**Kick-off: lockable hand valve for gas sticks**

Our customers build gas panels for chip-making tools. Before a technician opens a line, he must shut it at the head of the stick and padlock it. We need a manual, quarter-turn, surface-mount diaphragm valve for this.

**Interface (1.125 in, W-seal)**
- Flange 28.5 mm square and 6.2 mm thick, with four 4.7 mm holes for M4 screws on a 21.8 mm square
- One port in the centre, the other 7.75 mm from it
- Neighbours leave a 29.2 mm square; the valve is mounted and changed from above
- Height above the mounting face at most 100 mm; mass at most 270 g

**Duty**
- Dry nitrogen, argon, chlorine and hydrogen bromide, from vacuum to 10 bar; proof 15 bar
- Helium leakage at most 1e-9 atm cc/s, to air and across the seat
- Cv at least 0.25
- In use -10 to 80 °C; baked open at 120 °C
- 5,000 cycles

**Handling**
- 90 degrees between hard stops, at most 1.5 N m to close
- Stands 3 N m from a strong hand, at either stop or locked
- State readable from above
- Takes padlock shackles of 3 to 6.4 mm when shut and none when open, with no loose lockout parts
- One thumb releases the lock, with at most 10 N
- Arrives clean, its port face protected

**Business**
- 6,000 a year, at a works cost of at most 140 euros
- We have CNC machine shops, grinding, welding, finishing and a clean assembly room. Regular suppliers cover castings, forgings, sheet metal, plastics, powder metal, rubber, springs, extrusions and plating.

**Design reasoning**

**What the brief loads**

1. **Three load cases size the valve.** Shut, the seat must seal against 10 bar. A strong hand puts 3 N m on the stops or the lock. The joint to air must stay tight through the 120 °C bake. Everything stands on a 28.5 mm flange inside a 29.2 mm square, so the valve grows upward, with round parts 28.6 mm across.

**Keeping the gas in**

2. **Metal rims seal to air.** An elastomer ring would put a permeable seal beside chlorine. Instead, two foils are clamped on a ledge in the body, between 19 and 21 mm across. Gas meets only 316L, the foils, the seat and the gaskets.

3. **One large nut clamps them.** A ring of M3 screws outside the 21 mm bore needs a pitch circle of about 26.4 mm. With 5.5 mm heads that makes 31.9 mm, too wide. Screws in the corners would block the mounting screws. An M25 x 1 nut fits. At 22 N m it gives an estimated 8 kN, which a narrow land on the button holder turns into 8,000/28 = 285 MPa on the rims. Two dogs on the body hold the bonnet still, so the nut's drag does not reach the foils.

4. **Two foils of 0.1 mm.** A single 0.2 mm foil bends with twice the surface strain. Nickel alloy C-22 suits the halogen gases. The dome is set 0.65 mm high, 0.1 mm more than the button's lift, so the foils still push the button up when open.

**Sealing a plastic seat for years**

5. **PCTFE seat, staked in.** It takes the gases and the bake. Its face, 5.6 to 7.8 mm across, has 23 mm². Staking needs no extra piece in the gas; the price is that the seat cannot be renewed.

6. **Springs, not a rigid stem, press on it.** A rigid stem loses its load as the plastic creeps. Three bought disc springs, 12.5 mm across and in series, are squeezed 0.15 mm each for about 420 N. A creep of 0.1 mm costs about 90 N. With a single spring the same creep would use up two thirds of the squeeze.

**One millimetre in a quarter turn**

7. **Tr16 x 4 stem.** A quarter turn gives 1 mm: 0.45 mm relaxes the springs and 0.55 mm lifts the button. A 2 mm pitch would leave 0.05 mm of lift. The lead angle is atan(4/(π x 14)) = 5.2 degrees, so the thread holds from a friction of 0.09. At a friction of 0.15, closing takes 420 x 7 x tan 14° = 0.73 N m, plus about 0.08 at the pivot. The stem enters from below, and its 16 mm thread cannot pass the 8 mm guide.

8. **A bronze pad is the thrust bearing.** A 4 mm pivot keeps friction at a small radius, so springs and foils stand still. It is one turned piece, which suits the cost aim better than a ball bearing.

9. **A toothed collar takes up the tolerances.** The stem is first set to the seat load. The collar then goes on in whichever of 24 positions brings its stop pin nearest the shut stop. One tooth is 0.167 mm of stem height, so the error is at most 0.083 mm x 900 N/mm = 75 N. The pin runs in a gap in the bonnet, so a strong hand cannot crush the seat.

**A padlock with no room beside the valve**

10. **The lock is a slide inside the handle.** A 1.5 mm hasp plate outside the sleeve would reach 15.8 mm from the axis, where 14.6 is allowed. A separate lockout clamp over the handle would be a loose part, which the brief rules out. So the slide runs beside the stem, through handle and sleeve.

11. **Keyways allow it up only when shut.** Then the keyways of collar and bonnet line up, and a spring lifts the key into both. To open, the thumb pushes the eye down and turns. The key rides under the bonnet's land and holds the eye down. At the open end its tip rises into a narrow notch, as a detent. A 3 mm shackle lets the slide sink by 4.2 mm, so the key reaches 6.6 mm into the collar: 2 mm of straight flank stay there. A key 2 mm shorter would hold by its 0.4 mm ramp alone.

12. **Light upper parts, with room for the state on top.** The sleeve is 6061: at about 5.7 cm³, steel would add some 29 g and take the valve past 270 g. The handle is PA6-GF30, which stands the bake. Two windows in it leave the sleeve's face in view, for a legend still to be drawn.

**How the pieces are made at 6,000 a year**

- **Turned, milled where needed:** body, bonnet, nut, collar and sleeve. Threads run out into reliefs. The nut's thread and shoulder are silvered against galling.
- **Turned only:** seat, holder, button and thrust pad. Holder and stem come from aged 17-4PH bar; the stem's serration is hobbed.
- **Foils:** blanked from hard-rolled strip, domed, heat-set and electropolished.
- **Lock slide:** metal injection moulded in 17-4PH. Eye, slot, key and lug come in one shot, with a flat front to sinter on.
- **Handle and LDPE shipping cap:** injection moulded, with draft.
- **Lock spring and label:** coiled wire and die-cut film.
- **Bought:** disc springs, dowel, coiled spring pin, screws, washer and W-seal gaskets.

**Order of assembly**

1. Stake the seat into the body. Lay in both foils, then holder, button, disc springs and thrust pad.
2. Screw the greased stem into the bonnet from below. Set the bonnet on the dogs and torque the nut.
3. Close the stem to its load. Fit the collar with its pin on a 0.3 mm feeler and tighten its two screws.
4. Add the lock spring and slide. Lower the sleeve over them and clock it with its set screw.
5. Fit handle, spring pin, washer, screw and label.
6. Leak-test, then add gaskets and cap.

**Check against the brief**

The model does not yet have the larger lift and stem pitch, or the legend.

| Target | Verdict |
|---|---|
| Interface | Met: flange 28.5 mm square and 6.2 mm thick, 4.7 mm holes on a 21.8 mm square, ports 7.75 mm apart |
| 29.2 mm square | Met: 28.6 mm, without the cap |
| Mounted from above | Met, with a ball-end key leaning about 2 degrees, as the nut overhangs the screws |
| Height 100 mm | Met: 98.5 mm to the top of the raised eye |
| Mass 270 g | Met: about 250 g |
| 10 bar, proof 15 bar | To be tested. At proof, gas lifts with about 500 N against 8 kN of clamping |
| Leakage 1e-9 | To be tested |
| Gases, -10 to 80 °C, bake at 120 °C | Materials chosen for them; to be tested |
| Cv 0.25 | Missed by valves whose load is set high; for the rest to be tested, with little margin. The open foil clears the 5.6 mm mouth by about 0.4 mm, which gives 7 mm², or Cv about 0.26. A load 75 N high takes 0.083 mm of that gap and leaves a Cv of about 0.21, so before release the lift must grow, and the stem's pitch with it, to be worked out against foil stress, seat load and the thread's hold |
| 5,000 cycles | To be tested |
| 90 degrees between stops | Met: the gap lets the pin swing from 120 to 210 degrees |
| Closing torque 1.5 N m | Met by calculation: 0.8 N m, about 1 N m with the load set 75 N high |
| 3 N m at the stops | Met by calculation for the pin, which takes 430 N. At the open stop, where it reaches least far into the bonnet, that bends it with about 350 MPa, which a hardened dowel stands. Not shown for the handle: its plastic socket sees about 40 MPa at the edges of the tang's flats, to be worked out for 80 °C and tested |
| 3 N m when locked | To be tested. About 83 MPa on the key with a thick shackle. With a 3 mm one, 3 N m at 8.6 mm puts 348 N on 2 x 1.84 mm of flank in the collar, about 95 MPa |
| Shackles 3 to 6.4 mm | Met: they pass the 7 mm eye, which stands clear of the handle when shut |
| No padlock when open | Met: the eye's hole stays at least 1.7 mm below the handle's top |
| Thumb force 10 N | Met by calculation, if the spring gets 10 active coils, which the model doesn't fix yet: 12.4 mm x 0.54 N/mm is about 7 N |
| Readable state, protected ports | State not met yet: the windows are there, but the legend itself is not drawn and must be added. Ports met: the cap covers them, its floor 0.3 mm off the gaskets |
| Arrives clean | Not shown: cleaning and packing must be laid down |
| 140 euros | Not costed, which must be done before release. Served by the moulded slide and handle, the staked seat, the plain bronze pivot and the bought springs |

**Weak spots, still open**

- **Seat load.** Low tooth setting, 0.1 mm of creep and the lock's play (about 20 N) can together bring 420 N down to about 235 N. At 10 bar, gas and foils take an estimated 160 N of that. The 75 N left put about 3 MPa on the seat. The least load that seals must be found, and the setting raised if it needs more.
- **Foil stress.** It is estimated at about 750 MPa, well above what annealed C-22 stands. The strip must stay hard through heat-setting, and its life must be proven, at the larger lift too.
- **Dogs.** They see about 140 MPa when the nut is tightened, close to the yield of soft 316L. The nut's highest drag must be worked out, and the dogs and their notches made taller if it takes them past that.

design.py (build123d, millimetres) builds the pieces and their assembly, and ends with product, the parts list, where each made piece names the folder of its shop programs. Its other words: bodies: what moves as one, the first standing still; joins: how the copies of a body hold; joints: a tree, each at 0 in the pose drawn; after: joints that move first; flexible: thin and springy; stops: copies that meet at the end of a range; followers: pushed along until they touch; springs: their two ends; order: each copy with the way it comes from, and how far; show: about six seconds of the product at work; yearly: how many are made in a year; spec: the ratings, loads, sizes and flows of such a product; turn: leaves its place by turning.

FILE: design.py
"""Quarter-turn surface-mount diaphragm valve with a lockout handle: shut, locked, in its shipping cap."""
from math import cos, degrees, pi, radians, sin, tan

from build123d import *


OUTER_D = 28.6  # nut, sleeve and handle
EDGE = 0.3
FIT, PLAY = 0.05, 0.3  # clearance of turned and of moulded pieces
DRAFT = 0.5
TURN = 90

# Body: surface mount 1.125 part, W-seal
FLANGE, FLANGE_H, FLANGE_R = 28.5, 6.2, 1.5
BOLT_PITCH, BOLT_HOLE = 21.8, 4.7
INDEX_AT, INDEX_D = (12.4, 5), 1.6
PORT_PITCH, BORE, SIDE_PORT_DEPTH = 7.75, 4.6, 5
GASKET_D, GASKET_DEPTH, BEAD_D, BEAD_R, BEAD_H = 7.8, 1, 5.3, 0.3, 0.15
SEAL_D, SEAL_H, CLIP_H, CLIP_GAP = 7.5, 1.8, 1, 1.5  # W-seal gaskets, which keep the two ports apart
NECK_D, NECK_TOP = 21.6, 22.7
BAND_D, BAND_FOOT, BAND_TOP = 25, 25, 27.5
BODY_THREAD, BODY_PITCH, BODY_H = 25, 1, 37  # M25 x 1
RELIEF_D, RELIEF_TOP = 23.6, 29.5
DOG_W, DOG_H = 6, 2.5  # two dogs on the rim key the bonnet to the body
LEDGE_D, LEDGE_Z = 21, 25.2
CHAMBER_D, CHAMBER_Z = 19, 23.7
BOSS_D, BOSS_TOP = 9.4, 24.8
SIDE_BORE, SIDE_X = 4, (CHAMBER_D + BOSS_D) / 4  # the side passage starts in the middle of the ring chamber

# Seat, diaphragms, holder, button and thrust pad
BUTTON_D, BUTTON_H, BUTTON_R = 12.8, 2.8, 50  # the convex face bends the foil without a kink
SEAT_MOUTH, SEAT_D, SEAT_FACE_D, SEAT_LEAD_IN = 5.6, 8.6, 7.8, 0.15
SEAT_Z, SEAT_SHOULDER, SEAT_SQUEEZE, STAKE = 23, 1.2, 0.03, 0.2
SEAT_INNER_H, SEAT_H = (LEDGE_Z - SEAT_Z + SEAT_SQUEEZE + d**2 / (8 * BUTTON_R) for d in (SEAT_MOUTH, SEAT_FACE_D))
FOIL, FOILS, FOIL_D = 0.1, 2, 20.7
HOLDER_H, HOLDER_RELIEF, HOLDER_LAND_BORE, HOLDER_LAND_D = 7.4, 0.6, 19.4, 20.3
BUTTON_EDGE, PAD_H, PIVOT_D, PIVOT_H = 0.1, 1.7, 4, 0.8

# Disc springs in series, DIN 2093 A 12.5: 420 N when shut, and 330 N once the seat has settled by 0.1
DISC_SPRINGS, DISC_SPRING_D, DISC_SPRING_BORE = 3, 12.5, 6.2
DISC_SPRING_T, DISC_SPRING_H, DISC_SPRING_SQUEEZE = 0.7, 1, 0.15
DISC_SPRING_FITTED = DISC_SPRING_H - DISC_SPRING_SQUEEZE

# Bonnet nut
NUT_H, NUT_FLATS, NUT_AF, NUT_FLATS_Z, NUT_CHAMFER, NUT_CLOCK = 18, 6, 27, 11, 0.5, -11
VENT_D, VENT_Z, VENT_ANGLE = 2, 9.4, 210
NUT_THREAD_H, NUT_RELIEF_D, NUT_BORE, NUT_SHOULDER = 8, 25.3, 24, 14.5

# Bonnet, stem and drive collar
BONNET_D, BONNET_H, BONNET_FLANGE_D, BONNET_FLANGE_TOP, SPIGOT_H = 20, 28.4, 23.7, 9.9, 4.5
NOTCH_FLOOR, NOTCH_TOP, NOTCH_R = 9.9, 8.3, 1.6
STEM_THREAD, STEM_PITCH = 16, 4  # Tr16 x 4, which holds by itself: lead angle 5.2 degrees
BONNET_THREAD_TOP, BONNET_RELIEF_D, BONNET_ROOF = 11.2, 16.5, 15.4
BONNET_MOUTH_H = 1.5  # counterbore into which the thrust pad rises, as it is wider than the thread's core
STROKE = STEM_PITCH * TURN / 360
LIFT = STROKE - DISC_SPRINGS * DISC_SPRING_SQUEEZE
FREE_CROWN = LIFT + 0.1  # the open diaphragms still press on the button
LOCK_TRAVEL, GROOVE_D, LAND_H = 10, 15, 2
GROOVE_TOP = BONNET_H - LAND_H
GROOVE_Z = GROOVE_TOP - LOCK_TRAVEL
KEYWAY_W, KEYWAY_FLOOR, COLLAR_KEYWAY_H = 4, 7.4, 6.6  # a 3 mm shackle still leaves 2 mm of straight flank
DETENT_W, DETENT_Y = 2.5, -0.3
STOP_R, STOP_ANGLE, STOP_GAP_W, STOP_GAP_DEPTH = 7, 120, 3.4, 3.2
STOP_PIN_D, STOP_PIN_L, STOP_PIN_HOLE = 3, 12, 2.98
STOP_INSET = degrees((STOP_GAP_W - STOP_PIN_D) / 2 / STOP_R)
STOP_ENDS = STOP_ANGLE + STOP_INSET, STOP_ANGLE + TURN - STOP_INSET
STEM_D, STEM_H, STEM_THREAD_TOP, STEM_ROOT, STEM_LEAD_IN = 8, 33, 12, 11.5, 0.5
STEM_NECK_D, STEM_NECK_Z, SERRATION_Z = 6.3, 23.2, 28.2
TEETH, MODULE, FLANK_ANGLE = 24, 0.3, 25
PITCH_D = MODULE * TEETH
SERRATION_D, SERRATION_ROOT, SERRATION_BORE = (PITCH_D + k * MODULE for k in (2, -2.5, -1.5))
COLLAR_D, COLLAR_H, COLLAR_BROACHED, COLLAR_SOCKET, COLLAR_GAP = 19.5, 9, 5.2, 5.8, 0.3
COLLAR_SCREW_Z, COLLAR_SCREW_ANGLES = 3, (-30, 60)
TANG_D, TANG_AF, TANG_H, TANG_TAPPED, TANG_DRILLED = 9, 6, 10.2, 7, 8.2

# Sleeve
SLEEVE_H, SLEEVE_GAP = 24.2, 1.4
SLEEVE_FOOT_D, SLEEVE_SCREW_Z, SCREW_PIT_D, SCREW_PIT_FLOOR = 22, 8, 3.1, 6
POCKET_R, POCKET_W, POCKET_START, POCKET_ARC = 10.4, 5.4, -98, 106  # room for the lock slide

# Handle and label
DISC_H, HANDLE_H, HANDLE_EDGE = 5.5, 17.8, 0.5
GRIP_W, GRIP_END_W, GRIP_CORNER = 13.1, 10.8, 1
WINDOW_R, WINDOW_W, WINDOW_START, WINDOW_ARC = 10.7, 4, 6, 36
SILL_T, SILL_Y = 1.2, 4.3
PIN_D, PIN_BORE, PIN_L, PIN_Z = 2, 1.5, 4, 2.2
WALL, RIB, SOCKET_H, SCREW_SEAT_Z, SCREW_WELL_D = 1.8, 1, 10, 11.8, 7.5
LABEL_T, LABEL_SIDE = 0.3, [(3.1, -8), (5.1, 1), (4.2, 12.8)]

# Lock slide and its spring
SLIDE_W, SLIDE_T, SLIDE_Y, EYE_D, EYE_Z = 8.6, 1.5, -12.1, 7, 33
HEAD_Z = 35  # the rounded head sits above the eye's centre, so that the thumb can push the full travel
LEG_W, LEG_H, PIN_SLOT_W = 5.7, 21.5, 2.9
KEY_W, KEY_L, KEY_H, KEY_RAMP = KEYWAY_W - PLAY, 2.9, LAND_H + COLLAR_GAP + COLLAR_KEYWAY_H, 1.2
DETENT_RAMP_L, DETENT_RAMP_H = 1, 0.4
LUG_W, LUG_L, LUG_H = 4.5, 5, 1.5
SPRING_D, SPRING_WIRE, SPRING_FITTED, SPRING_FREE, SPRING_Y = 4.5, 0.45, 16.2, 18.6, -7.5
SPRING_SEAT_D, SPRING_SEAT_DEPTH = 5, 1.2

CAP_W, CAP_H, CAP_WALL, CAP_EDGE = 31.2, 8.8, 1.3, 1
CAP_FLOOR, CAP_LEDGE_Z, CAP_RECESS = 0.85, 2.1, 26  # a ledge keeps the floor off port face and gaskets
EAR_L, EAR_TOP, EAR_SLOPE = 11, 11.2, 1.5
BARB, BARB_GAP, BARB_ANGLE = 0.5, 0.1, 50

# Fasteners
SET_SCREW, SET_SCREW_CORE, COLLAR_SCREW_L, SLEEVE_SCREW_L = 4, 3.3, 5, 8
SCREW, SCREW_L, SCREW_CORE, SCREW_CLEAR = 3, 8, 2.5, 3.4
WASHER_D, WASHER_BORE, WASHER_T = 7, 3.2, 0.5

# Heights above the floor
Z_BODY = CAP_LEDGE_Z
Z_SEAL = Z_BODY + GASKET_DEPTH - BEAD_H - SEAL_H / 2
Z_FOIL = Z_BODY + LEDGE_Z
Z_HOLDER = Z_FOIL + FOILS * FOIL
Z_BUTTON = Z_HOLDER
Z_DISC_SPRING = Z_BUTTON + BUTTON_H
Z_PAD = Z_DISC_SPRING + DISC_SPRINGS * DISC_SPRING_FITTED
Z_STEM = Z_PAD + PAD_H + PIVOT_H
Z_BONNET = Z_HOLDER + HOLDER_H
Z_NUT = Z_BONNET + BONNET_FLANGE_TOP - NUT_SHOULDER
Z_SLEEVE = Z_NUT + NUT_H
Z_SLEEVE_SCREW = Z_SLEEVE + SLEEVE_SCREW_Z
Z_COLLAR = Z_BONNET + BONNET_H + COLLAR_GAP
Z_SPRING = Z_COLLAR + COLLAR_H - SPRING_SEAT_DEPTH
Z_HANDLE = Z_COLLAR + COLLAR_H + TANG_H - SOCKET_H
Z_SLIDE = Z_COLLAR + COLLAR_KEYWAY_H - KEY_H

ON_FLOOR = (Align.CENTER, Align.CENTER, Align.MIN)
HANGING = (Align.CENTER, Align.CENTER, Align.MAX)


def polar(radius, angle):
    return radius * cos(radians(angle)), radius * sin(radians(angle))


def mirrored(side):
    """A symmetric outline from the corners of its right side."""
    return [*side, *[(-x, y) for x, y in reversed(side)]]


def section(*points):
    """Half section of a round piece, from (diameter, z) corners."""
    return Plane.XZ * Face(Wire.make_polygon([(d / 2, z) for d, z in points]))


def drafted(outline, height, angle=DRAFT):
    """A sketch raised along z, its walls leaning in by the mould's draft."""
    prisms = [Solid.extrude(face, (0, 0, height)) for face in outline.sketch.faces()]
    base = Plane.XY.offset(outline.sketch.center().Z)
    return [prism.draft(prism.faces().filter_by(Plane.XY, reverse=True), base, angle) for prism in prisms]


def serration(root_d, tip_d, play=0):
    """Corners of the teeth by which the collar drives the stem."""
    flank = [(d / 2, degrees((pi * MODULE / 2 + play - (d - PITCH_D) * tan(radians(FLANK_ANGLE))) / PITCH_D))
             for d in (root_d, tip_d)]
    return [polar(radius, 360 * i / TEETH - way * half) for i in range(TEETH) for way in (1, -1) for radius, half in flank[::way]]


def make_body(stake=STAKE):
    """stake: how far the lip leans in over the seat's shoulder."""
    lip_root = SEAT_Z + SEAT_SHOULDER
    with BuildPart() as body:
        with BuildSketch():
            RectangleRounded(FLANGE, FLANGE, FLANGE_R)
            with GridLocations(BOLT_PITCH, BOLT_PITCH, 2, 2):
                Circle(BOLT_HOLE / 2, mode=Mode.SUBTRACT)
            with Locations(INDEX_AT):
                Circle(INDEX_D / 2, mode=Mode.SUBTRACT)
        extrude(amount=FLANGE_H)
        # Neck, band, thread and the diaphragms' ledge
        revolve(section(
            (0, FLANGE_H), (NECK_D, FLANGE_H), (NECK_D, NECK_TOP), (BAND_D, BAND_FOOT), (BAND_D, BAND_TOP - EDGE),
            (BAND_D - 2 * EDGE, BAND_TOP), (RELIEF_D, BAND_TOP), (RELIEF_D, RELIEF_TOP), (BODY_THREAD, RELIEF_TOP),
            (BODY_THREAD, BODY_H - (BODY_THREAD - RELIEF_D) / 2), (RELIEF_D, BODY_H), (LEDGE_D, BODY_H),
            (LEDGE_D, LEDGE_Z), (0, LEDGE_Z)))
        # Dogs
        with BuildSketch(Plane.XY.offset(BODY_H)):
            Circle(RELIEF_D / 2)
            Circle(LEDGE_D / 2, mode=Mode.SUBTRACT)
            Rectangle(DOG_W - FIT, OUTER_D, mode=Mode.INTERSECT)
        extrude(amount=DOG_H)
        # Ring chamber and seat pocket
        revolve(section(
            (0, LEDGE_Z), (CHAMBER_D, LEDGE_Z), (CHAMBER_D, CHAMBER_Z), (BOSS_D, CHAMBER_Z), (BOSS_D, lip_root),
            (BOSS_D - 2 * stake, BOSS_TOP), (SEAT_D - 2 * stake, BOSS_TOP), (SEAT_D, lip_root), (SEAT_D, SEAT_Z),
            (0, SEAT_Z)), mode=Mode.SUBTRACT)
        # W-seal counterbores with their round beads
        with Locations((0, 0), (PORT_PITCH, 0)):
            Cylinder(GASKET_D / 2, GASKET_DEPTH, align=ON_FLOOR, mode=Mode.SUBTRACT)
            with Locations((0, 0, GASKET_DEPTH - BEAD_H + BEAD_R)):
                Torus(BEAD_D / 2, BEAD_R)
        # Centre passage, side port and side passage
        Hole(BORE / 2)
        with Locations((PORT_PITCH, 0)):
            Cylinder(BORE / 2, SIDE_PORT_DEPTH, align=ON_FLOOR, mode=Mode.SUBTRACT)
        with Locations((SIDE_X, 0, SIDE_PORT_DEPTH)):
            Cylinder(SIDE_BORE / 2, CHAMBER_Z, align=ON_FLOOR, mode=Mode.SUBTRACT)
    return body.part


def make_seat():
    with BuildPart() as seat:
        revolve(section(
            (BORE, 0), (SEAT_D - 2 * SEAT_LEAD_IN, 0), (SEAT_D, SEAT_LEAD_IN), (SEAT_D, SEAT_SHOULDER),
            (SEAT_FACE_D, SEAT_H), (SEAT_MOUTH, SEAT_INNER_H), (BORE, SEAT_SHOULDER)))
    return seat.part


def make_diaphragm():
    """The free dome, as heat-set: it is drawn into the button, which holds its crown down on the seat."""
    rim = CHAMBER_D / 2
    with BuildPart() as diaphragm:
        with BuildSketch(Plane.XZ):
            with BuildLine():
                for z in (0, FOIL):
                    TangentArc((0, FREE_CROWN + z), (rim, z), tangent=(1, 0))
                    Line((rim, z), (FOIL_D / 2, z))
                Line((0, FREE_CROWN), (0, FREE_CROWN + FOIL))
                Line((FOIL_D / 2, 0), (FOIL_D / 2, FOIL))
            make_face()
        revolve()
    return diaphragm.part


def make_button_holder():
    with BuildPart() as holder:
        revolve(section(
            (BUTTON_D, HOLDER_RELIEF), (HOLDER_LAND_BORE, 0), (HOLDER_LAND_D, 0), (LEDGE_D - FIT, EDGE),
            (LEDGE_D - FIT, HOLDER_H), (BUTTON_D, HOLDER_H)))
    return holder.part


def make_button():
    radius = (BUTTON_D - FIT) / 2
    rim = (radius, radius**2 / (2 * BUTTON_R))
    with BuildPart() as button:
        with BuildSketch(Plane.XZ):
            with BuildLine():
                TangentArc((0, 0), rim, tangent=(1, 0))
                Polyline(rim, (radius, BUTTON_H - BUTTON_EDGE), (radius - BUTTON_EDGE, BUTTON_H), (0, BUTTON_H), (0, 0))
            make_face()
        revolve()
    return button.part


def make_disc_spring():
    """Free shape: each is drawn into the piece above it by its squeeze."""
    with BuildPart() as spring:
        revolve(section(
            (DISC_SPRING_BORE, DISC_SPRING_H - DISC_SPRING_T), (DISC_SPRING_D, 0), (DISC_SPRING_D, DISC_SPRING_T),
            (DISC_SPRING_BORE, DISC_SPRING_H)))
    return spring.part


def make_thrust_pad():
    """The stem turns on its small pivot, so that springs, button and foils stand still."""
    with BuildPart() as pad:
        Cylinder((BUTTON_D - FIT) / 2, PAD_H, align=ON_FLOOR)
        chamfer(pad.edges().filter_by(GeomType.CIRCLE), BUTTON_EDGE)
        Cylinder(PIVOT_D / 2, PAD_H + PIVOT_H, align=ON_FLOOR)
    return pad.part


def make_bonnet():
    barrel, spigot = BONNET_D - FIT, LEDGE_D - FIT
    with BuildPart() as bonnet:
        revolve(section(
            (BONNET_RELIEF_D, 0), (spigot - 2 * EDGE, 0), (spigot, EDGE), (spigot, SPIGOT_H), (BONNET_FLANGE_D, SPIGOT_H),
            (BONNET_FLANGE_D, BONNET_FLANGE_TOP), (barrel, BONNET_FLANGE_TOP), (barrel, GROOVE_Z), (GROOVE_D, GROOVE_Z),
            (GROOVE_D, GROOVE_TOP), (barrel, GROOVE_TOP), (barrel, BONNET_H - EDGE), (barrel - 2 * EDGE, BONNET_H),
            (STEM_D, BONNET_H), (STEM_D, BONNET_ROOF), (BONNET_RELIEF_D, BONNET_ROOF),
            (BONNET_RELIEF_D, BONNET_THREAD_TOP), (STEM_THREAD, BONNET_THREAD_TOP), (STEM_THREAD, BONNET_MOUTH_H),
            (BONNET_RELIEF_D, BONNET_MOUTH_H)))
        # Gap in the land, whose ends stop the pin
        with BuildSketch(Plane.XY.offset(BONNET_H)):
            Polygon((0, 0), *[polar(BONNET_D, angle) for angle in STOP_ENDS], align=None)
            Circle(STOP_R, mode=Mode.SUBTRACT)
            offset(amount=STOP_GAP_W / 2)
        extrude(amount=-STOP_GAP_DEPTH, mode=Mode.SUBTRACT)
        # Keyway for the lock slide, and the narrow notch in which its tip rests when the valve is open
        with Locations((0, -KEYWAY_FLOOR, GROOVE_Z)):
            Box(KEYWAY_W, BONNET_D, BONNET_H, align=(Align.CENTER, Align.MAX, Align.MIN), mode=Mode.SUBTRACT)
        with BuildSketch(Plane.XY.offset(BONNET_H)), Locations((BONNET_D / 2, DETENT_Y)):
            SlotCenterToCenter(BONNET_D - GROOVE_D, DETENT_W)
        extrude(amount=-LAND_H - EDGE, mode=Mode.SUBTRACT)
        # Notches for the body's dogs
        for side in (1, -1):
            with BuildSketch(Plane.XZ.offset(side * NOTCH_FLOOR)):
                RectangleRounded(DOG_W, 2 * NOTCH_TOP, NOTCH_R)
            extrude(amount=side * DOG_W, mode=Mode.SUBTRACT)
        # Pit for the screw that clocks the sleeve
        with BuildSketch(Plane((0, SCREW_PIT_FLOOR, Z_SLEEVE_SCREW - Z_BONNET), z_dir=(0, 1, 0))):
            Circle(SCREW_PIT_D / 2)
        extrude(amount=BONNET_D, mode=Mode.SUBTRACT)
    return bonnet.part


def make_bonnet_nut():
    with BuildPart() as nut:
        revolve(section(
            (BODY_THREAD, 0), (OUTER_D - 2 * NUT_CHAMFER, 0), (OUTER_D, NUT_CHAMFER), (OUTER_D, NUT_H),
            (BONNET_D, NUT_H), (BONNET_D, NUT_SHOULDER + EDGE),
            (BONNET_D + 2 * EDGE, NUT_SHOULDER), (NUT_BORE, NUT_SHOULDER), (NUT_BORE, NUT_FLATS_Z),
            (NUT_RELIEF_D, NUT_FLATS_Z), (NUT_RELIEF_D, NUT_THREAD_H), (BODY_THREAD, NUT_THREAD_H)))
        # Spanner flats
        with BuildSketch(Plane.XY.offset(NUT_FLATS_Z)):
            with PolarLocations(NUT_AF / 2, NUT_FLATS):
                Rectangle(OUTER_D - NUT_AF, OUTER_D / 2, align=(Align.MIN, Align.CENTER))
        extrude(amount=NUT_H, mode=Mode.SUBTRACT)
        chamfer(nut.faces().sort_by(Axis.Z)[-1].outer_wire().edges(), EDGE)
        # Leak-test vent
        with BuildSketch(Plane((0, 0, VENT_Z), z_dir=polar(1, VENT_ANGLE))):
            Circle(VENT_D / 2)
        extrude(amount=OUTER_D, mode=Mode.SUBTRACT)
    return nut.part


def make_stem():
    shank = STEM_D - FIT
    with BuildPart() as stem:
        revolve(section(
            (0, 0), (STEM_ROOT, 0), (STEM_THREAD, STEM_LEAD_IN), (STEM_THREAD, STEM_THREAD_TOP - STEM_LEAD_IN),
            (STEM_ROOT, STEM_THREAD_TOP), (shank, STEM_THREAD_TOP), (shank, STEM_NECK_Z), (STEM_NECK_D, STEM_NECK_Z),
            (STEM_NECK_D, SERRATION_Z), (0, SERRATION_Z)))
        with BuildSketch(Plane.XY.offset(SERRATION_Z)):
            Polygon(*serration(SERRATION_ROOT, SERRATION_D), align=None)
        extrude(amount=STEM_H - SERRATION_Z)
        revolve(section((STEM_D - 2 * EDGE, STEM_H), (STEM_D, STEM_H), (STEM_D, STEM_H - EDGE)), mode=Mode.SUBTRACT)
    return stem.part


def make_drive_collar():
    with BuildPart() as collar:
        Cylinder(COLLAR_D / 2, COLLAR_H, align=ON_FLOOR)
        # Tang with two flats for the handle
        with BuildSketch(Plane.XY.offset(COLLAR_H)):
            Circle(TANG_D / 2)
            Rectangle(COLLAR_D, TANG_AF, mode=Mode.INTERSECT)
        extrude(amount=TANG_H)
        # Serrated socket; the set screws only keep the collar's height
        Cylinder(SERRATION_BORE / 2, COLLAR_SOCKET, align=ON_FLOOR, mode=Mode.SUBTRACT)
        with BuildSketch():
            Polygon(*serration(SERRATION_BORE - FIT, SERRATION_D + FIT, FIT), align=None)
        extrude(amount=COLLAR_BROACHED, mode=Mode.SUBTRACT)
        with Locations((0, 0, COLLAR_H + TANG_H)):
            Hole(SCREW_CORE / 2, TANG_DRILLED)
            Hole(SCREW / 2, TANG_TAPPED)
        with Locations(polar(STOP_R, STOP_ANGLE)):
            Hole(STOP_PIN_HOLE / 2)
        for angle in COLLAR_SCREW_ANGLES:
            with BuildSketch(Plane((0, 0, COLLAR_SCREW_Z), z_dir=polar(1, angle))):
                Circle(SET_SCREW / 2)
            extrude(amount=COLLAR_D, mode=Mode.SUBTRACT)
        # Keyway for the lock slide, and the seat of its spring
        with BuildSketch(), Locations((0, -KEYWAY_FLOOR - KEY_L / 2)):
            SlotCenterToCenter(KEY_L, KEYWAY_W, rotation=90)
        extrude(amount=COLLAR_KEYWAY_H, mode=Mode.SUBTRACT)
        with Locations((0, SPRING_Y, COLLAR_H)):
            Hole(SPRING_SEAT_D / 2, SPRING_SEAT_DEPTH)
    return collar.part


def make_sleeve():
    with BuildPart() as sleeve:
        with Locations((0, 0, SLEEVE_GAP)):
            Cylinder(OUTER_D / 2, SLEEVE_H - SLEEVE_GAP, align=ON_FLOOR)
        chamfer(sleeve.edges().filter_by(GeomType.CIRCLE), EDGE)
        Cylinder(SLEEVE_FOOT_D / 2, SLEEVE_GAP, align=ON_FLOOR)
        Hole(BONNET_D / 2)
        # Pocket in which the lock slide swings; it runs through, as the sleeve goes on over the slide
        with BuildSketch():
            with BuildLine():
                path = CenterArc((0, 0), POCKET_R, POCKET_START, POCKET_ARC)
            SlotArc(path, POCKET_W)
        extrude(amount=SLEEVE_H, mode=Mode.SUBTRACT)
        with BuildSketch(Plane((0, 0, SLEEVE_SCREW_Z), z_dir=(0, 1, 0))):
            Circle(SCREW / 2)
        extrude(amount=OUTER_D, mode=Mode.SUBTRACT)
    return sleeve.part


def handle_hollows():
    # Cored out of the handle from below
    roof, mouth = HANDLE_H - WALL, PLAY + 2 * HANDLE_H * tan(radians(DRAFT))
    with BuildPart() as hollows:
        # Socket for the collar's tang
        with BuildSketch() as socket:
            Circle((TANG_D + PLAY) / 2)
            Rectangle(OUTER_D, TANG_AF + PLAY, mode=Mode.INTERSECT)
        add(drafted(socket, SOCKET_H))
        # Slot for the lock slide
        with BuildSketch() as slot, Locations((0, SLIDE_Y + SLIDE_T / 2)):
            Rectangle(SLIDE_W + mouth, SLIDE_T + mouth)
        add(drafted(slot, HANDLE_H))
        # Spring chamber with two guide ribs
        with BuildSketch() as chamber:
            with Locations((0, SPRING_Y + (SPRING_D + mouth) / 2)):
                Rectangle(GRIP_END_W - 2 * WALL, SPRING_D + SLIDE_T, align=(Align.CENTER, Align.MAX))
            with Locations((0, SPRING_Y)), GridLocations(SPRING_D + mouth + WALL, 0, 2, 1):
                SlotOverall(WALL, RIB, mode=Mode.SUBTRACT)
            fillet(chamber.vertices().group_by(Axis.Y)[-1], HANDLE_EDGE)
        add(drafted(chamber, roof + 2 * PLAY))
        # Pockets that keep the walls even
        with BuildSketch() as rear:
            Circle(OUTER_D / 2 - WALL)
            with Locations((0, TANG_AF / 2 + WALL)):
                Rectangle(GRIP_END_W - 2 * WALL, OUTER_D, align=(Align.CENTER, Align.MIN), mode=Mode.INTERSECT)
            fillet(rear.vertices(), GRIP_CORNER)
        add(drafted(rear, roof))
        fillet(hollows.edges(Select.LAST).group_by(Axis.Z)[-1], HANDLE_EDGE)
        with BuildSketch() as front:
            Circle(OUTER_D / 2 - WALL)
            with Locations((0, -TANG_AF / 2)):
                Rectangle(OUTER_D, OUTER_D, align=(Align.CENTER, Align.MAX), mode=Mode.INTERSECT)
            Rectangle(SLIDE_W + 2 * WALL, OUTER_D, mode=Mode.SUBTRACT)
            fillet(front.vertices(), GRIP_CORNER)
        add(drafted(front, DISC_H - WALL))
        fillet(hollows.edges(Select.LAST).group_by(Axis.Z)[-1], HANDLE_EDGE)
    return hollows.part


def make_handle(drilled=True):
    hollows, reach = handle_hollows(), OUTER_D / 2
    side = [(GRIP_END_W / 2, -reach), (GRIP_W / 2, 0), (GRIP_END_W / 2, reach)]
    with BuildPart() as handle:
        # Disc with two status windows
        with BuildSketch() as disc:
            Circle(reach)
            for start in (WINDOW_START, 180 - WINDOW_START - WINDOW_ARC):
                with BuildLine():
                    path = CenterArc((0, 0), WINDOW_R, start, WINDOW_ARC)
                SlotArc(path, WINDOW_W, mode=Mode.SUBTRACT)
        add(drafted(disc, DISC_H))
        fillet(handle.edges().group_by(Axis.Z)[-1], HANDLE_EDGE)
        # Sills at the windows' feet cover the lock's pocket and the collar: only the sleeve's face is seen
        with BuildSketch() as sills:
            Circle(reach - RIB)
            with Locations((0, SILL_Y)):
                Rectangle(OUTER_D, OUTER_D, align=(Align.CENTER, Align.MIN), mode=Mode.SUBTRACT)
            Circle(BONNET_D / 2)
        add(drafted(sills, SILL_T))
        # Grip
        with BuildSketch() as grip:
            Polygon(*mirrored(side), align=None)
            Circle(reach, mode=Mode.INTERSECT)
            fillet(grip.vertices().sort_by_distance((0, 0))[2:], GRIP_CORNER)
            fillet(grip.vertices().sort_by_distance((0, 0))[:2], OUTER_D)
        add(drafted(grip, HANDLE_H))
        fillet(handle.edges().group_by(Axis.Z)[-1], HANDLE_EDGE)
        add(hollows, mode=Mode.SUBTRACT)
        # Well for the handle screw
        with BuildSketch(Plane.XY.offset(SCREW_SEAT_Z)) as well:
            Circle(SCREW_WELL_D / 2)
        add(drafted(well, HANDLE_H, -DRAFT), mode=Mode.SUBTRACT)
        Hole(SCREW_CLEAR / 2)
        if drilled:
            with Locations(Plane((0, -reach, PIN_Z), z_dir=(0, -1, 0))):
                Hole(PIN_D / 2, PIN_L)
    return handle.part


def make_lock_slide():
    pin_z, pin_travel = Z_HANDLE + PIN_Z - Z_SLIDE, LOCK_TRAVEL
    lug_z = Z_SPRING + SPRING_FITTED - Z_SLIDE
    side = [(LEG_W / 2, 0), (LEG_W / 2, LEG_H), (SLIDE_W / 2, LEG_H + SLIDE_T), (SLIDE_W / 2, HEAD_Z)]
    with BuildPart() as slide:
        # Blade with the padlock eye and the spring pin's slot
        with BuildSketch(Plane.XZ):
            Polygon(*mirrored(side), align=None)
            with Locations((0, HEAD_Z)):
                Circle(SLIDE_W / 2)
            with Locations((0, EYE_Z)):
                Circle(EYE_D / 2, mode=Mode.SUBTRACT)
            with Locations((0, pin_z + pin_travel / 2)):
                SlotCenterToCenter(pin_travel, PIN_SLOT_W, rotation=90, mode=Mode.SUBTRACT)
        extrude(amount=-SLIDE_T)
        # Key that ties the collar to the bonnet; its steep ramp finds the keyways, its flat one is the open detent
        with BuildSketch(Plane.XZ.offset(-SLIDE_T)):
            half = KEY_W / 2
            Polygon((-half, 0), (half, 0), (half, KEY_H - 2 * KEY_RAMP), (half - KEY_RAMP, KEY_H),
                    (DETENT_RAMP_L - half, KEY_H), (-half, KEY_H - DETENT_RAMP_H), align=None)
        extrude(amount=-KEY_L)
        # Spring lug
        with BuildSketch(Plane((0, SLIDE_T, lug_z + LUG_H / 2), x_dir=(1, 0, 0), z_dir=(0, 1, 0))):
            Rectangle(LUG_W, LUG_H)
        extrude(amount=LUG_L, taper=DRAFT)
    return slide.part


def make_lock_spring():
    with BuildPart() as spring:
        Cylinder(SPRING_D / 2, SPRING_FITTED, align=ON_FLOOR)
        Hole(SPRING_D / 2 - SPRING_WIRE)
    return spring.part


def make_label():
    with BuildPart() as label:
        with BuildSketch() as outline:
            Polygon(*mirrored(LABEL_SIDE), align=None)
            fillet(outline.vertices(), HANDLE_EDGE)
        extrude(amount=LABEL_T)
    return label.part


def make_shipping_cap():
    inside, barb_z, tip = CAP_W - 2 * CAP_WALL, CAP_LEDGE_Z + FLANGE_H + BARB_GAP, FLANGE / 2 - BARB
    with BuildPart() as cap:
        with BuildSketch() as outline:
            RectangleRounded(CAP_W, CAP_W, FLANGE_R)
        add(drafted(outline, EAR_TOP, -DRAFT))
        fillet(cap.edges().group_by(Axis.Z)[0], CAP_EDGE)
        with BuildSketch(Plane.XY.offset(CAP_LEDGE_Z)) as room:
            RectangleRounded(inside, inside, CAP_EDGE / 2)
        add(drafted(room, EAR_TOP, -DRAFT), mode=Mode.SUBTRACT)
        with BuildSketch(Plane.XY.offset(CAP_FLOOR)) as recess:
            RectangleRounded(CAP_RECESS, CAP_RECESS, FLANGE_R)
        add(drafted(recess, CAP_LEDGE_Z, -DRAFT), mode=Mode.SUBTRACT)
        fillet(cap.faces().filter_by(Plane.XY).sort_by(Axis.Z)[1].edges(), CAP_EDGE / 2)
        # The rim is cut down to leave an ear on each side
        with BuildSketch(Plane.YZ) as rim:
            Polygon((EAR_L / 2, EAR_TOP), (EAR_L / 2 + EAR_SLOPE, CAP_H), (CAP_W, CAP_H), (CAP_W, EAR_TOP), align=None)
            mirror(about=Plane.YZ)
        extrude(rim.sketch, amount=CAP_W, both=True, mode=Mode.SUBTRACT)
        # Barbs on the ears snap over the flange, and slope below so that the cap pulls off
        with BuildSketch(Plane.XZ) as barbs:
            root, rise = (inside + CAP_WALL) / 2, BARB / tan(radians(BARB_ANGLE))
            Polygon((tip, barb_z + rise), (tip + 2 * BARB, barb_z - rise), (root, EAR_TOP), (tip, barb_z + rise + EDGE), align=None)
            mirror(about=Plane.YZ)
        extrude(barbs.sketch, amount=EAR_L / 2 - EDGE, both=True)
    return cap.part


def make_gasket():
    """Its split guide ring springs out in the counterbore and holds it there."""
    with BuildPart() as gasket:
        Cylinder(GASKET_D / 2, CLIP_H)
        Box(GASKET_D, CLIP_GAP, CLIP_H, align=(Align.MIN, Align.CENTER, Align.CENTER), mode=Mode.SUBTRACT)
        Cylinder(SEAL_D / 2, SEAL_H)
        Hole(BORE / 2)
    return gasket.part


def make_spring_pin():
    with BuildPart() as pin:
        Cylinder(PIN_D / 2, PIN_L, align=ON_FLOOR)
        Hole(PIN_BORE / 2)
    return pin.part


def make_stop_pin():
    with BuildPart() as pin:
        Cylinder(STOP_PIN_D / 2, STOP_PIN_L, align=ON_FLOOR)
        chamfer(pin.edges().filter_by(GeomType.CIRCLE), EDGE)
    return pin.part


def make_set_screw(d, length):
    with BuildPart() as screw:
        Cylinder(d / 2, length, align=HANGING)
        chamfer(screw.edges().sort_by(Axis.Z)[0], 0.12 * d)
        with BuildSketch():
            RegularPolygon(d / 4, 6, major_radius=False)
        extrude(amount=-d / 2, mode=Mode.SUBTRACT)
    return screw.part


def make_washer():
    with BuildPart() as washer:
        Cylinder(WASHER_D / 2, WASHER_T, align=ON_FLOOR)
        Hole(WASHER_BORE / 2)
    return washer.part


def make_handle_screw():
    with BuildPart() as screw:
        Cylinder(2.75, SCREW, align=ON_FLOOR)
        Cylinder(SCREW / 2, SCREW_L, align=HANGING)
        with BuildSketch(Plane.XY.offset(SCREW)):
            RegularPolygon(1.25, 6, major_radius=False)
        extrude(amount=-1.6, mode=Mode.SUBTRACT)
    return screw.part


if __name__ == "__main__":
    diaphragm, disc_spring, gasket = make_diaphragm(), make_disc_spring(), make_gasket()
    collar_screw = make_set_screw(SET_SCREW, COLLAR_SCREW_L)
    assembly = Compound(children=[
        Location((0, 0, Z_BODY)) * make_body(),  # Body-1
        Location((0, 0, Z_BODY + SEAT_Z)) * make_seat(),  # Seat-1
        *[Location((0, 0, Z_FOIL + i * FOIL)) * diaphragm for i in range(FOILS)],  # Diaphragm
        Location((0, 0, Z_HOLDER)) * make_button_holder(),  # Button holder-1
        Location((0, 0, Z_BUTTON)) * make_button(),  # Button-1
        *[Location((0, 0, Z_DISC_SPRING + i * DISC_SPRING_FITTED + i % 2 * DISC_SPRING_H), (i % 2 * 180, 0, 0))
          * disc_spring for i in range(DISC_SPRINGS)],  # Disc spring
        Location((0, 0, Z_PAD)) * make_thrust_pad(),  # Thrust pad-1
        Location((0, 0, Z_BONNET)) * make_bonnet(),  # Bonnet-1
        Location((0, 0, Z_STEM)) * make_stem(),  # Stem-1
        Location((0, 0, Z_NUT), (0, 0, NUT_CLOCK)) * make_bonnet_nut(),  # Bonnet nut-1
        Location((0, 0, Z_COLLAR)) * make_drive_collar(),  # Drive collar-1
        Location((*polar(STOP_R, STOP_ANGLE), Z_COLLAR + COLLAR_H - STOP_PIN_L)) * make_stop_pin(),  # Stop pin-1
        *[Rot(0, 0, angle) * Location((SERRATION_D / 2 + COLLAR_SCREW_L, 0, Z_COLLAR + COLLAR_SCREW_Z), (0, 90, 0))
          * collar_screw for angle in COLLAR_SCREW_ANGLES],  # Collar set screw
        Location((0, 0, Z_SLEEVE)) * make_sleeve(),  # Sleeve-1
        Location((0, SCREW_PIT_FLOOR + SLEEVE_SCREW_L, Z_SLEEVE_SCREW), (-90, 0, 0))
        * make_set_screw(SCREW, SLEEVE_SCREW_L),  # Sleeve set screw-1
        Location((0, SPRING_Y, Z_SPRING)) * make_lock_spring(),  # Lock spring-1
        Location((0, 0, Z_HANDLE)) * make_handle(),  # Handle-1
        Location((0, SLIDE_Y, Z_SLIDE)) * make_lock_slide(),  # Lock slide-1
        Location((0, FIT - OUTER_D / 2, Z_HANDLE + PIN_Z), (-90, 0, 0)) * make_spring_pin(),  # Spring pin-1
        Location((0, 0, Z_HANDLE + SCREW_SEAT_Z)) * make_washer(),  # Washer-1
        Location((0, 0, Z_HANDLE + SCREW_SEAT_Z + WASHER_T)) * make_handle_screw(),  # Handle screw-1
        Location((0, 0, Z_HANDLE + HANDLE_H)) * make_label(),  # Label-1
        *[Location((x, 0, Z_SEAL)) * gasket for x in (0, PORT_PITCH)],  # Gasket
        Location((0, 0, 0)) * make_shipping_cap(),  # Shipping cap-1
    ])

UP, DOWN = [0, 0, 1], [0, 0, -1]
BLUE = "#0a3f91 plastic"
STACK = [f"Disc spring-{i + 1}" for i in range(DISC_SPRINGS)]


def made(folder, material, finish="stainless steel", **more):
    return {"folder": folder, "material": material, "finish": finish, **more}


def thread(male, d, pitch, start, end):
    return [{"male": male, "d": d, "pitch": pitch, "from": [0, 0, start], "to": [0, 0, end]}]


product = {
    "name": "Manual surface-mount diaphragm valve",
    "yearly": 6000,
    "pieces": {
        "Body": made("body", "stainless steel 316L", set=True,  # the double vacuum-melted grade
                     threads=thread(True, BODY_THREAD, BODY_PITCH, RELIEF_TOP, BODY_H)),
        "Seat": made("seat", "PCTFE", "white plastic"),
        "Diaphragm": made("diaphragm", "nickel alloy C-22", flexible=True),
        "Button holder": made("button_holder", "stainless steel 17-4PH"),  # bar bought aged
        "Button": made("button", "stainless steel 304"),
        "Thrust pad": made("thrust_pad", "bronze CuAl10", "bronze"),
        "Bonnet": made("bonnet", "stainless steel 316",
                       threads=thread(False, STEM_THREAD, STEM_PITCH, BONNET_MOUTH_H, BONNET_THREAD_TOP)),
        "Stem": made("stem", "stainless steel 17-4PH",  # bar bought aged; thread and end are greased
                     threads=thread(True, STEM_THREAD, STEM_PITCH, 0, STEM_THREAD_TOP)),
        "Bonnet nut": made("bonnet_nut", "stainless steel 316",
                       threads=thread(False, BODY_THREAD, BODY_PITCH, 0, NUT_THREAD_H)),
        "Drive collar": made("drive_collar", "stainless steel 303"),
        "Sleeve": made("sleeve", "aluminium 6061-T6", "aluminium"),
        "Lock spring": made("lock_spring", "stainless steel 304"),  # spring-hard wire
        "Handle": made("handle", "PA6-GF30", BLUE),
        "Lock slide": made("lock_slide", "stainless steel 17-4PH"),
        "Label": made("label", "PET", "#c3c7cb plastic"),
        "Shipping cap": made("shipping_cap", "LDPE", BLUE),
        "Stop pin": {"bought": "hardened dowel pin ISO 8734 3 x 12", "material": "stainless steel 420",
                     "finish": "stainless steel", "grams": 0.66},
        "Disc spring": {"bought": "disc spring DIN 2093 A 12.5", "material": "stainless spring steel 301",
                        "finish": "stainless steel", "grams": 0.5, "flexible": True},
        "Washer": {"bought": "ISO7089 M3", "finish": "stainless steel"},
        # All four screws are set with threadlocker
        "Collar set screw": {"bought": "ISO4026 M4x5", "finish": "stainless steel"},
        "Sleeve set screw": {"bought": "ISO4026 M3x8", "finish": "stainless steel"},
        "Handle screw": {"bought": "ISO4762 M3x8", "finish": "stainless steel"},
        "Spring pin": {"bought": "light coiled spring pin ISO 8751 2 x 4", "material": "stainless steel 304",
                       "finish": "stainless steel", "grams": 0.04},
        "Gasket": {"bought": "W-seal metal gasket with retaining clip, 1.125 in", "material": "stainless steel 316L",
                   "finish": "stainless steel", "grams": 0.4},
    },
    "bodies": {
        "frame": ["Body-1"],
        "handle": ["Handle-1", "Stem-1", "Drive collar-1", "Stop pin-1", "Collar set screw-1", "Collar set screw-2",
                   "Spring pin-1", "Lock spring-1", "Washer-1", "Handle screw-1", "Label-1"],
        "slide": ["Lock slide-1"],
        "pad": ["Thrust pad-1"],
        "button": ["Button-1", *STACK],
    },
    "joins": [
        ["Body-1", "Seat-1", "stake"],
        ["Stop pin-1", "Drive collar-1", "press"],
        ["Spring pin-1", "Handle-1", "press"],
        ["Label-1", "Handle-1", "glue"],
        ["Gasket-1", "Body-1", "clamp"],
        ["Gasket-2", "Body-1", "clamp"],
        ["Shipping cap-1", "Body-1", "snap"],
    ],
    "joints": [
        # The thumb holds the slide down only to start the turn; then its key rides under the bonnet's land
        {"name": "turn", "type": "screw", "on": "frame", "moves": "handle", "at": [0, 0, Z_STEM], "axis": UP,
         "pitch": STEM_PITCH, "range": [0, TURN], "after": {"lock": -LOCK_TRAVEL}},
        {"name": "lock", "type": "slide", "on": "handle", "moves": "slide", "at": [0, SLIDE_Y, Z_HANDLE], "axis": UP,
         "range": [-LOCK_TRAVEL, 0]},
        {"name": "thrust", "type": "slide", "on": "frame", "moves": "pad", "at": [0, 0, Z_PAD], "axis": UP,
         "range": [0, STROKE]},
        {"name": "lift", "type": "slide", "on": "frame", "moves": "button", "at": [0, 0, Z_BUTTON], "axis": UP,
         "range": [0, LIFT]},
    ],
    "stops": [
        {"joint": "turn", "at": 0, "between": ["Stop pin-1", "Bonnet-1"]},
        {"joint": "turn", "at": TURN, "between": ["Stop pin-1", "Bonnet-1"]},
        {"joint": "lock", "at": 0, "between": ["Lock slide-1", "Drive collar-1"]},
        {"joint": "lock", "at": -LOCK_TRAVEL, "between": ["Lock slide-1", "Bonnet-1"]},
    ],
    "followers": [{"joint": "thrust", "between": ["Thrust pad-1", "Stem-1"], "toward": 1},
                  {"joint": "lift", "between": [STACK[-1], "Thrust pad-1"], "toward": 1}],
    "springs": [
        {"copy": "Lock spring-1", "from": ["handle", [0, SPRING_Y, Z_SPRING]],
         "to": ["slide", [0, SPRING_Y, Z_SPRING + SPRING_FITTED]]},
        # The diaphragms spring from their rims, which the nut clamps gas-tight on the body's ledge
        *[{"copy": f"Diaphragm-{i + 1}", "from": ["frame", [0, 0, Z_FOIL + i * FOIL]],
           "to": ["button", [0, 0, Z_FOIL + FREE_CROWN + (i + 1) * FOIL]]} for i in range(FOILS)],
    ],
    "order": [
        {"put": ["Body-1"]},
        *[{"put": [copy], "from": UP, "travel": 20}
          for copy in ("Seat-1", "Diaphragm-1", "Diaphragm-2", "Button holder-1", "Button-1", *STACK, "Thrust pad-1")],
        {"group": "bonnet", "steps": [{"put": ["Bonnet-1"]}, {"put": ["Stem-1"], "from": DOWN, "travel": 30}]},
        {"put": ["@bonnet"], "from": UP, "travel": 15},
        # 22 N m clamp the foils with 8 kN; the body's dogs take the nut's drag
        {"put": ["Bonnet nut-1"], "from": UP, "travel": 45},
        {"group": "collar", "steps": [{"put": ["Drive collar-1"]}, {"put": ["Stop pin-1"], "from": DOWN, "travel": 10}]},
        # The stem is set to the seat load; the collar goes on a feeler, in the teeth nearest the shut stop
        {"put": ["@collar"], "from": UP, "travel": 15},
        *[{"put": [f"Collar set screw-{i + 1}"], "from": [*polar(1, angle), 0], "travel": 15}
          for i, angle in enumerate(COLLAR_SCREW_ANGLES)],
        {"put": ["Lock spring-1"], "from": UP, "travel": 15},
        {"put": ["Lock slide-1"], "from": [0, -1, 0], "travel": 15},
        {"put": ["Sleeve-1"], "turn": {"at": [0, 0, Z_SLEEVE], "axis": UP, "angle": -20}, "from": UP, "travel": 60},
        {"put": ["Sleeve set screw-1"], "from": [0, 1, 0], "travel": 10},
        {"put": ["Handle-1"], "from": UP, "travel": 30},
        {"put": ["Spring pin-1"], "from": [0, -1, 0], "travel": 10},
        {"put": ["Washer-1"], "from": UP, "travel": 15},
        {"put": ["Handle screw-1"], "from": UP, "travel": 25},
        {"put": ["Label-1"], "from": UP, "travel": 15},
        *[{"put": [copy], "from": DOWN, "travel": 15} for copy in ("Gasket-1", "Gasket-2", "Shipping cap-1")],
    ],
    # In service the cap is off, and the gas panel's four M4 screws hold the flange down on its two gaskets
    "show": [
        {"move": {"lock": -LOCK_TRAVEL}, "seconds": 1},
        {"move": {"turn": TURN}, "seconds": 2},
        {"move": {"turn": 0}, "seconds": 2},
        {"move": {"lock": 0}, "seconds": 1},
    ],
    "spec": {
        "mates": [["Body-1", "surface mount 1.125 part", [0, 0, Z_BODY], DOWN]],
        "wetted": ["Body-1", "Seat-1", "Diaphragm-1", "Gasket-1", "Gasket-2"],
        "vacuum": ["Body-1"],
        "mbar": 1e-6,
        "bake_c": 120,  # only open and without the cap
        "meets": ["N2", "Ar", "Cl2", "HBr"],
        "bar": 10,
        "range_c": [-10, 80],
        "size": [31, 31, 101],
        "grams": 250,
        "loads": [{"in": "Body-1", "bar": 10}, {"joint": "turn", "newton_metres": 3}],
        "work": [{"drive": "turn", "by": "hand", "out": "lift", "travel": LIFT, "newtons": 420}],
        "flows": [{"of": "nitrogen", "bar": 10, "in": [0, 0, Z_BODY + 2], "out": [PORT_PITCH, 0, Z_BODY + 2],
                   "open": {"lock": -LOCK_TRAVEL, "turn": TURN}, "shut": {"turn": 0}}],
    },
}
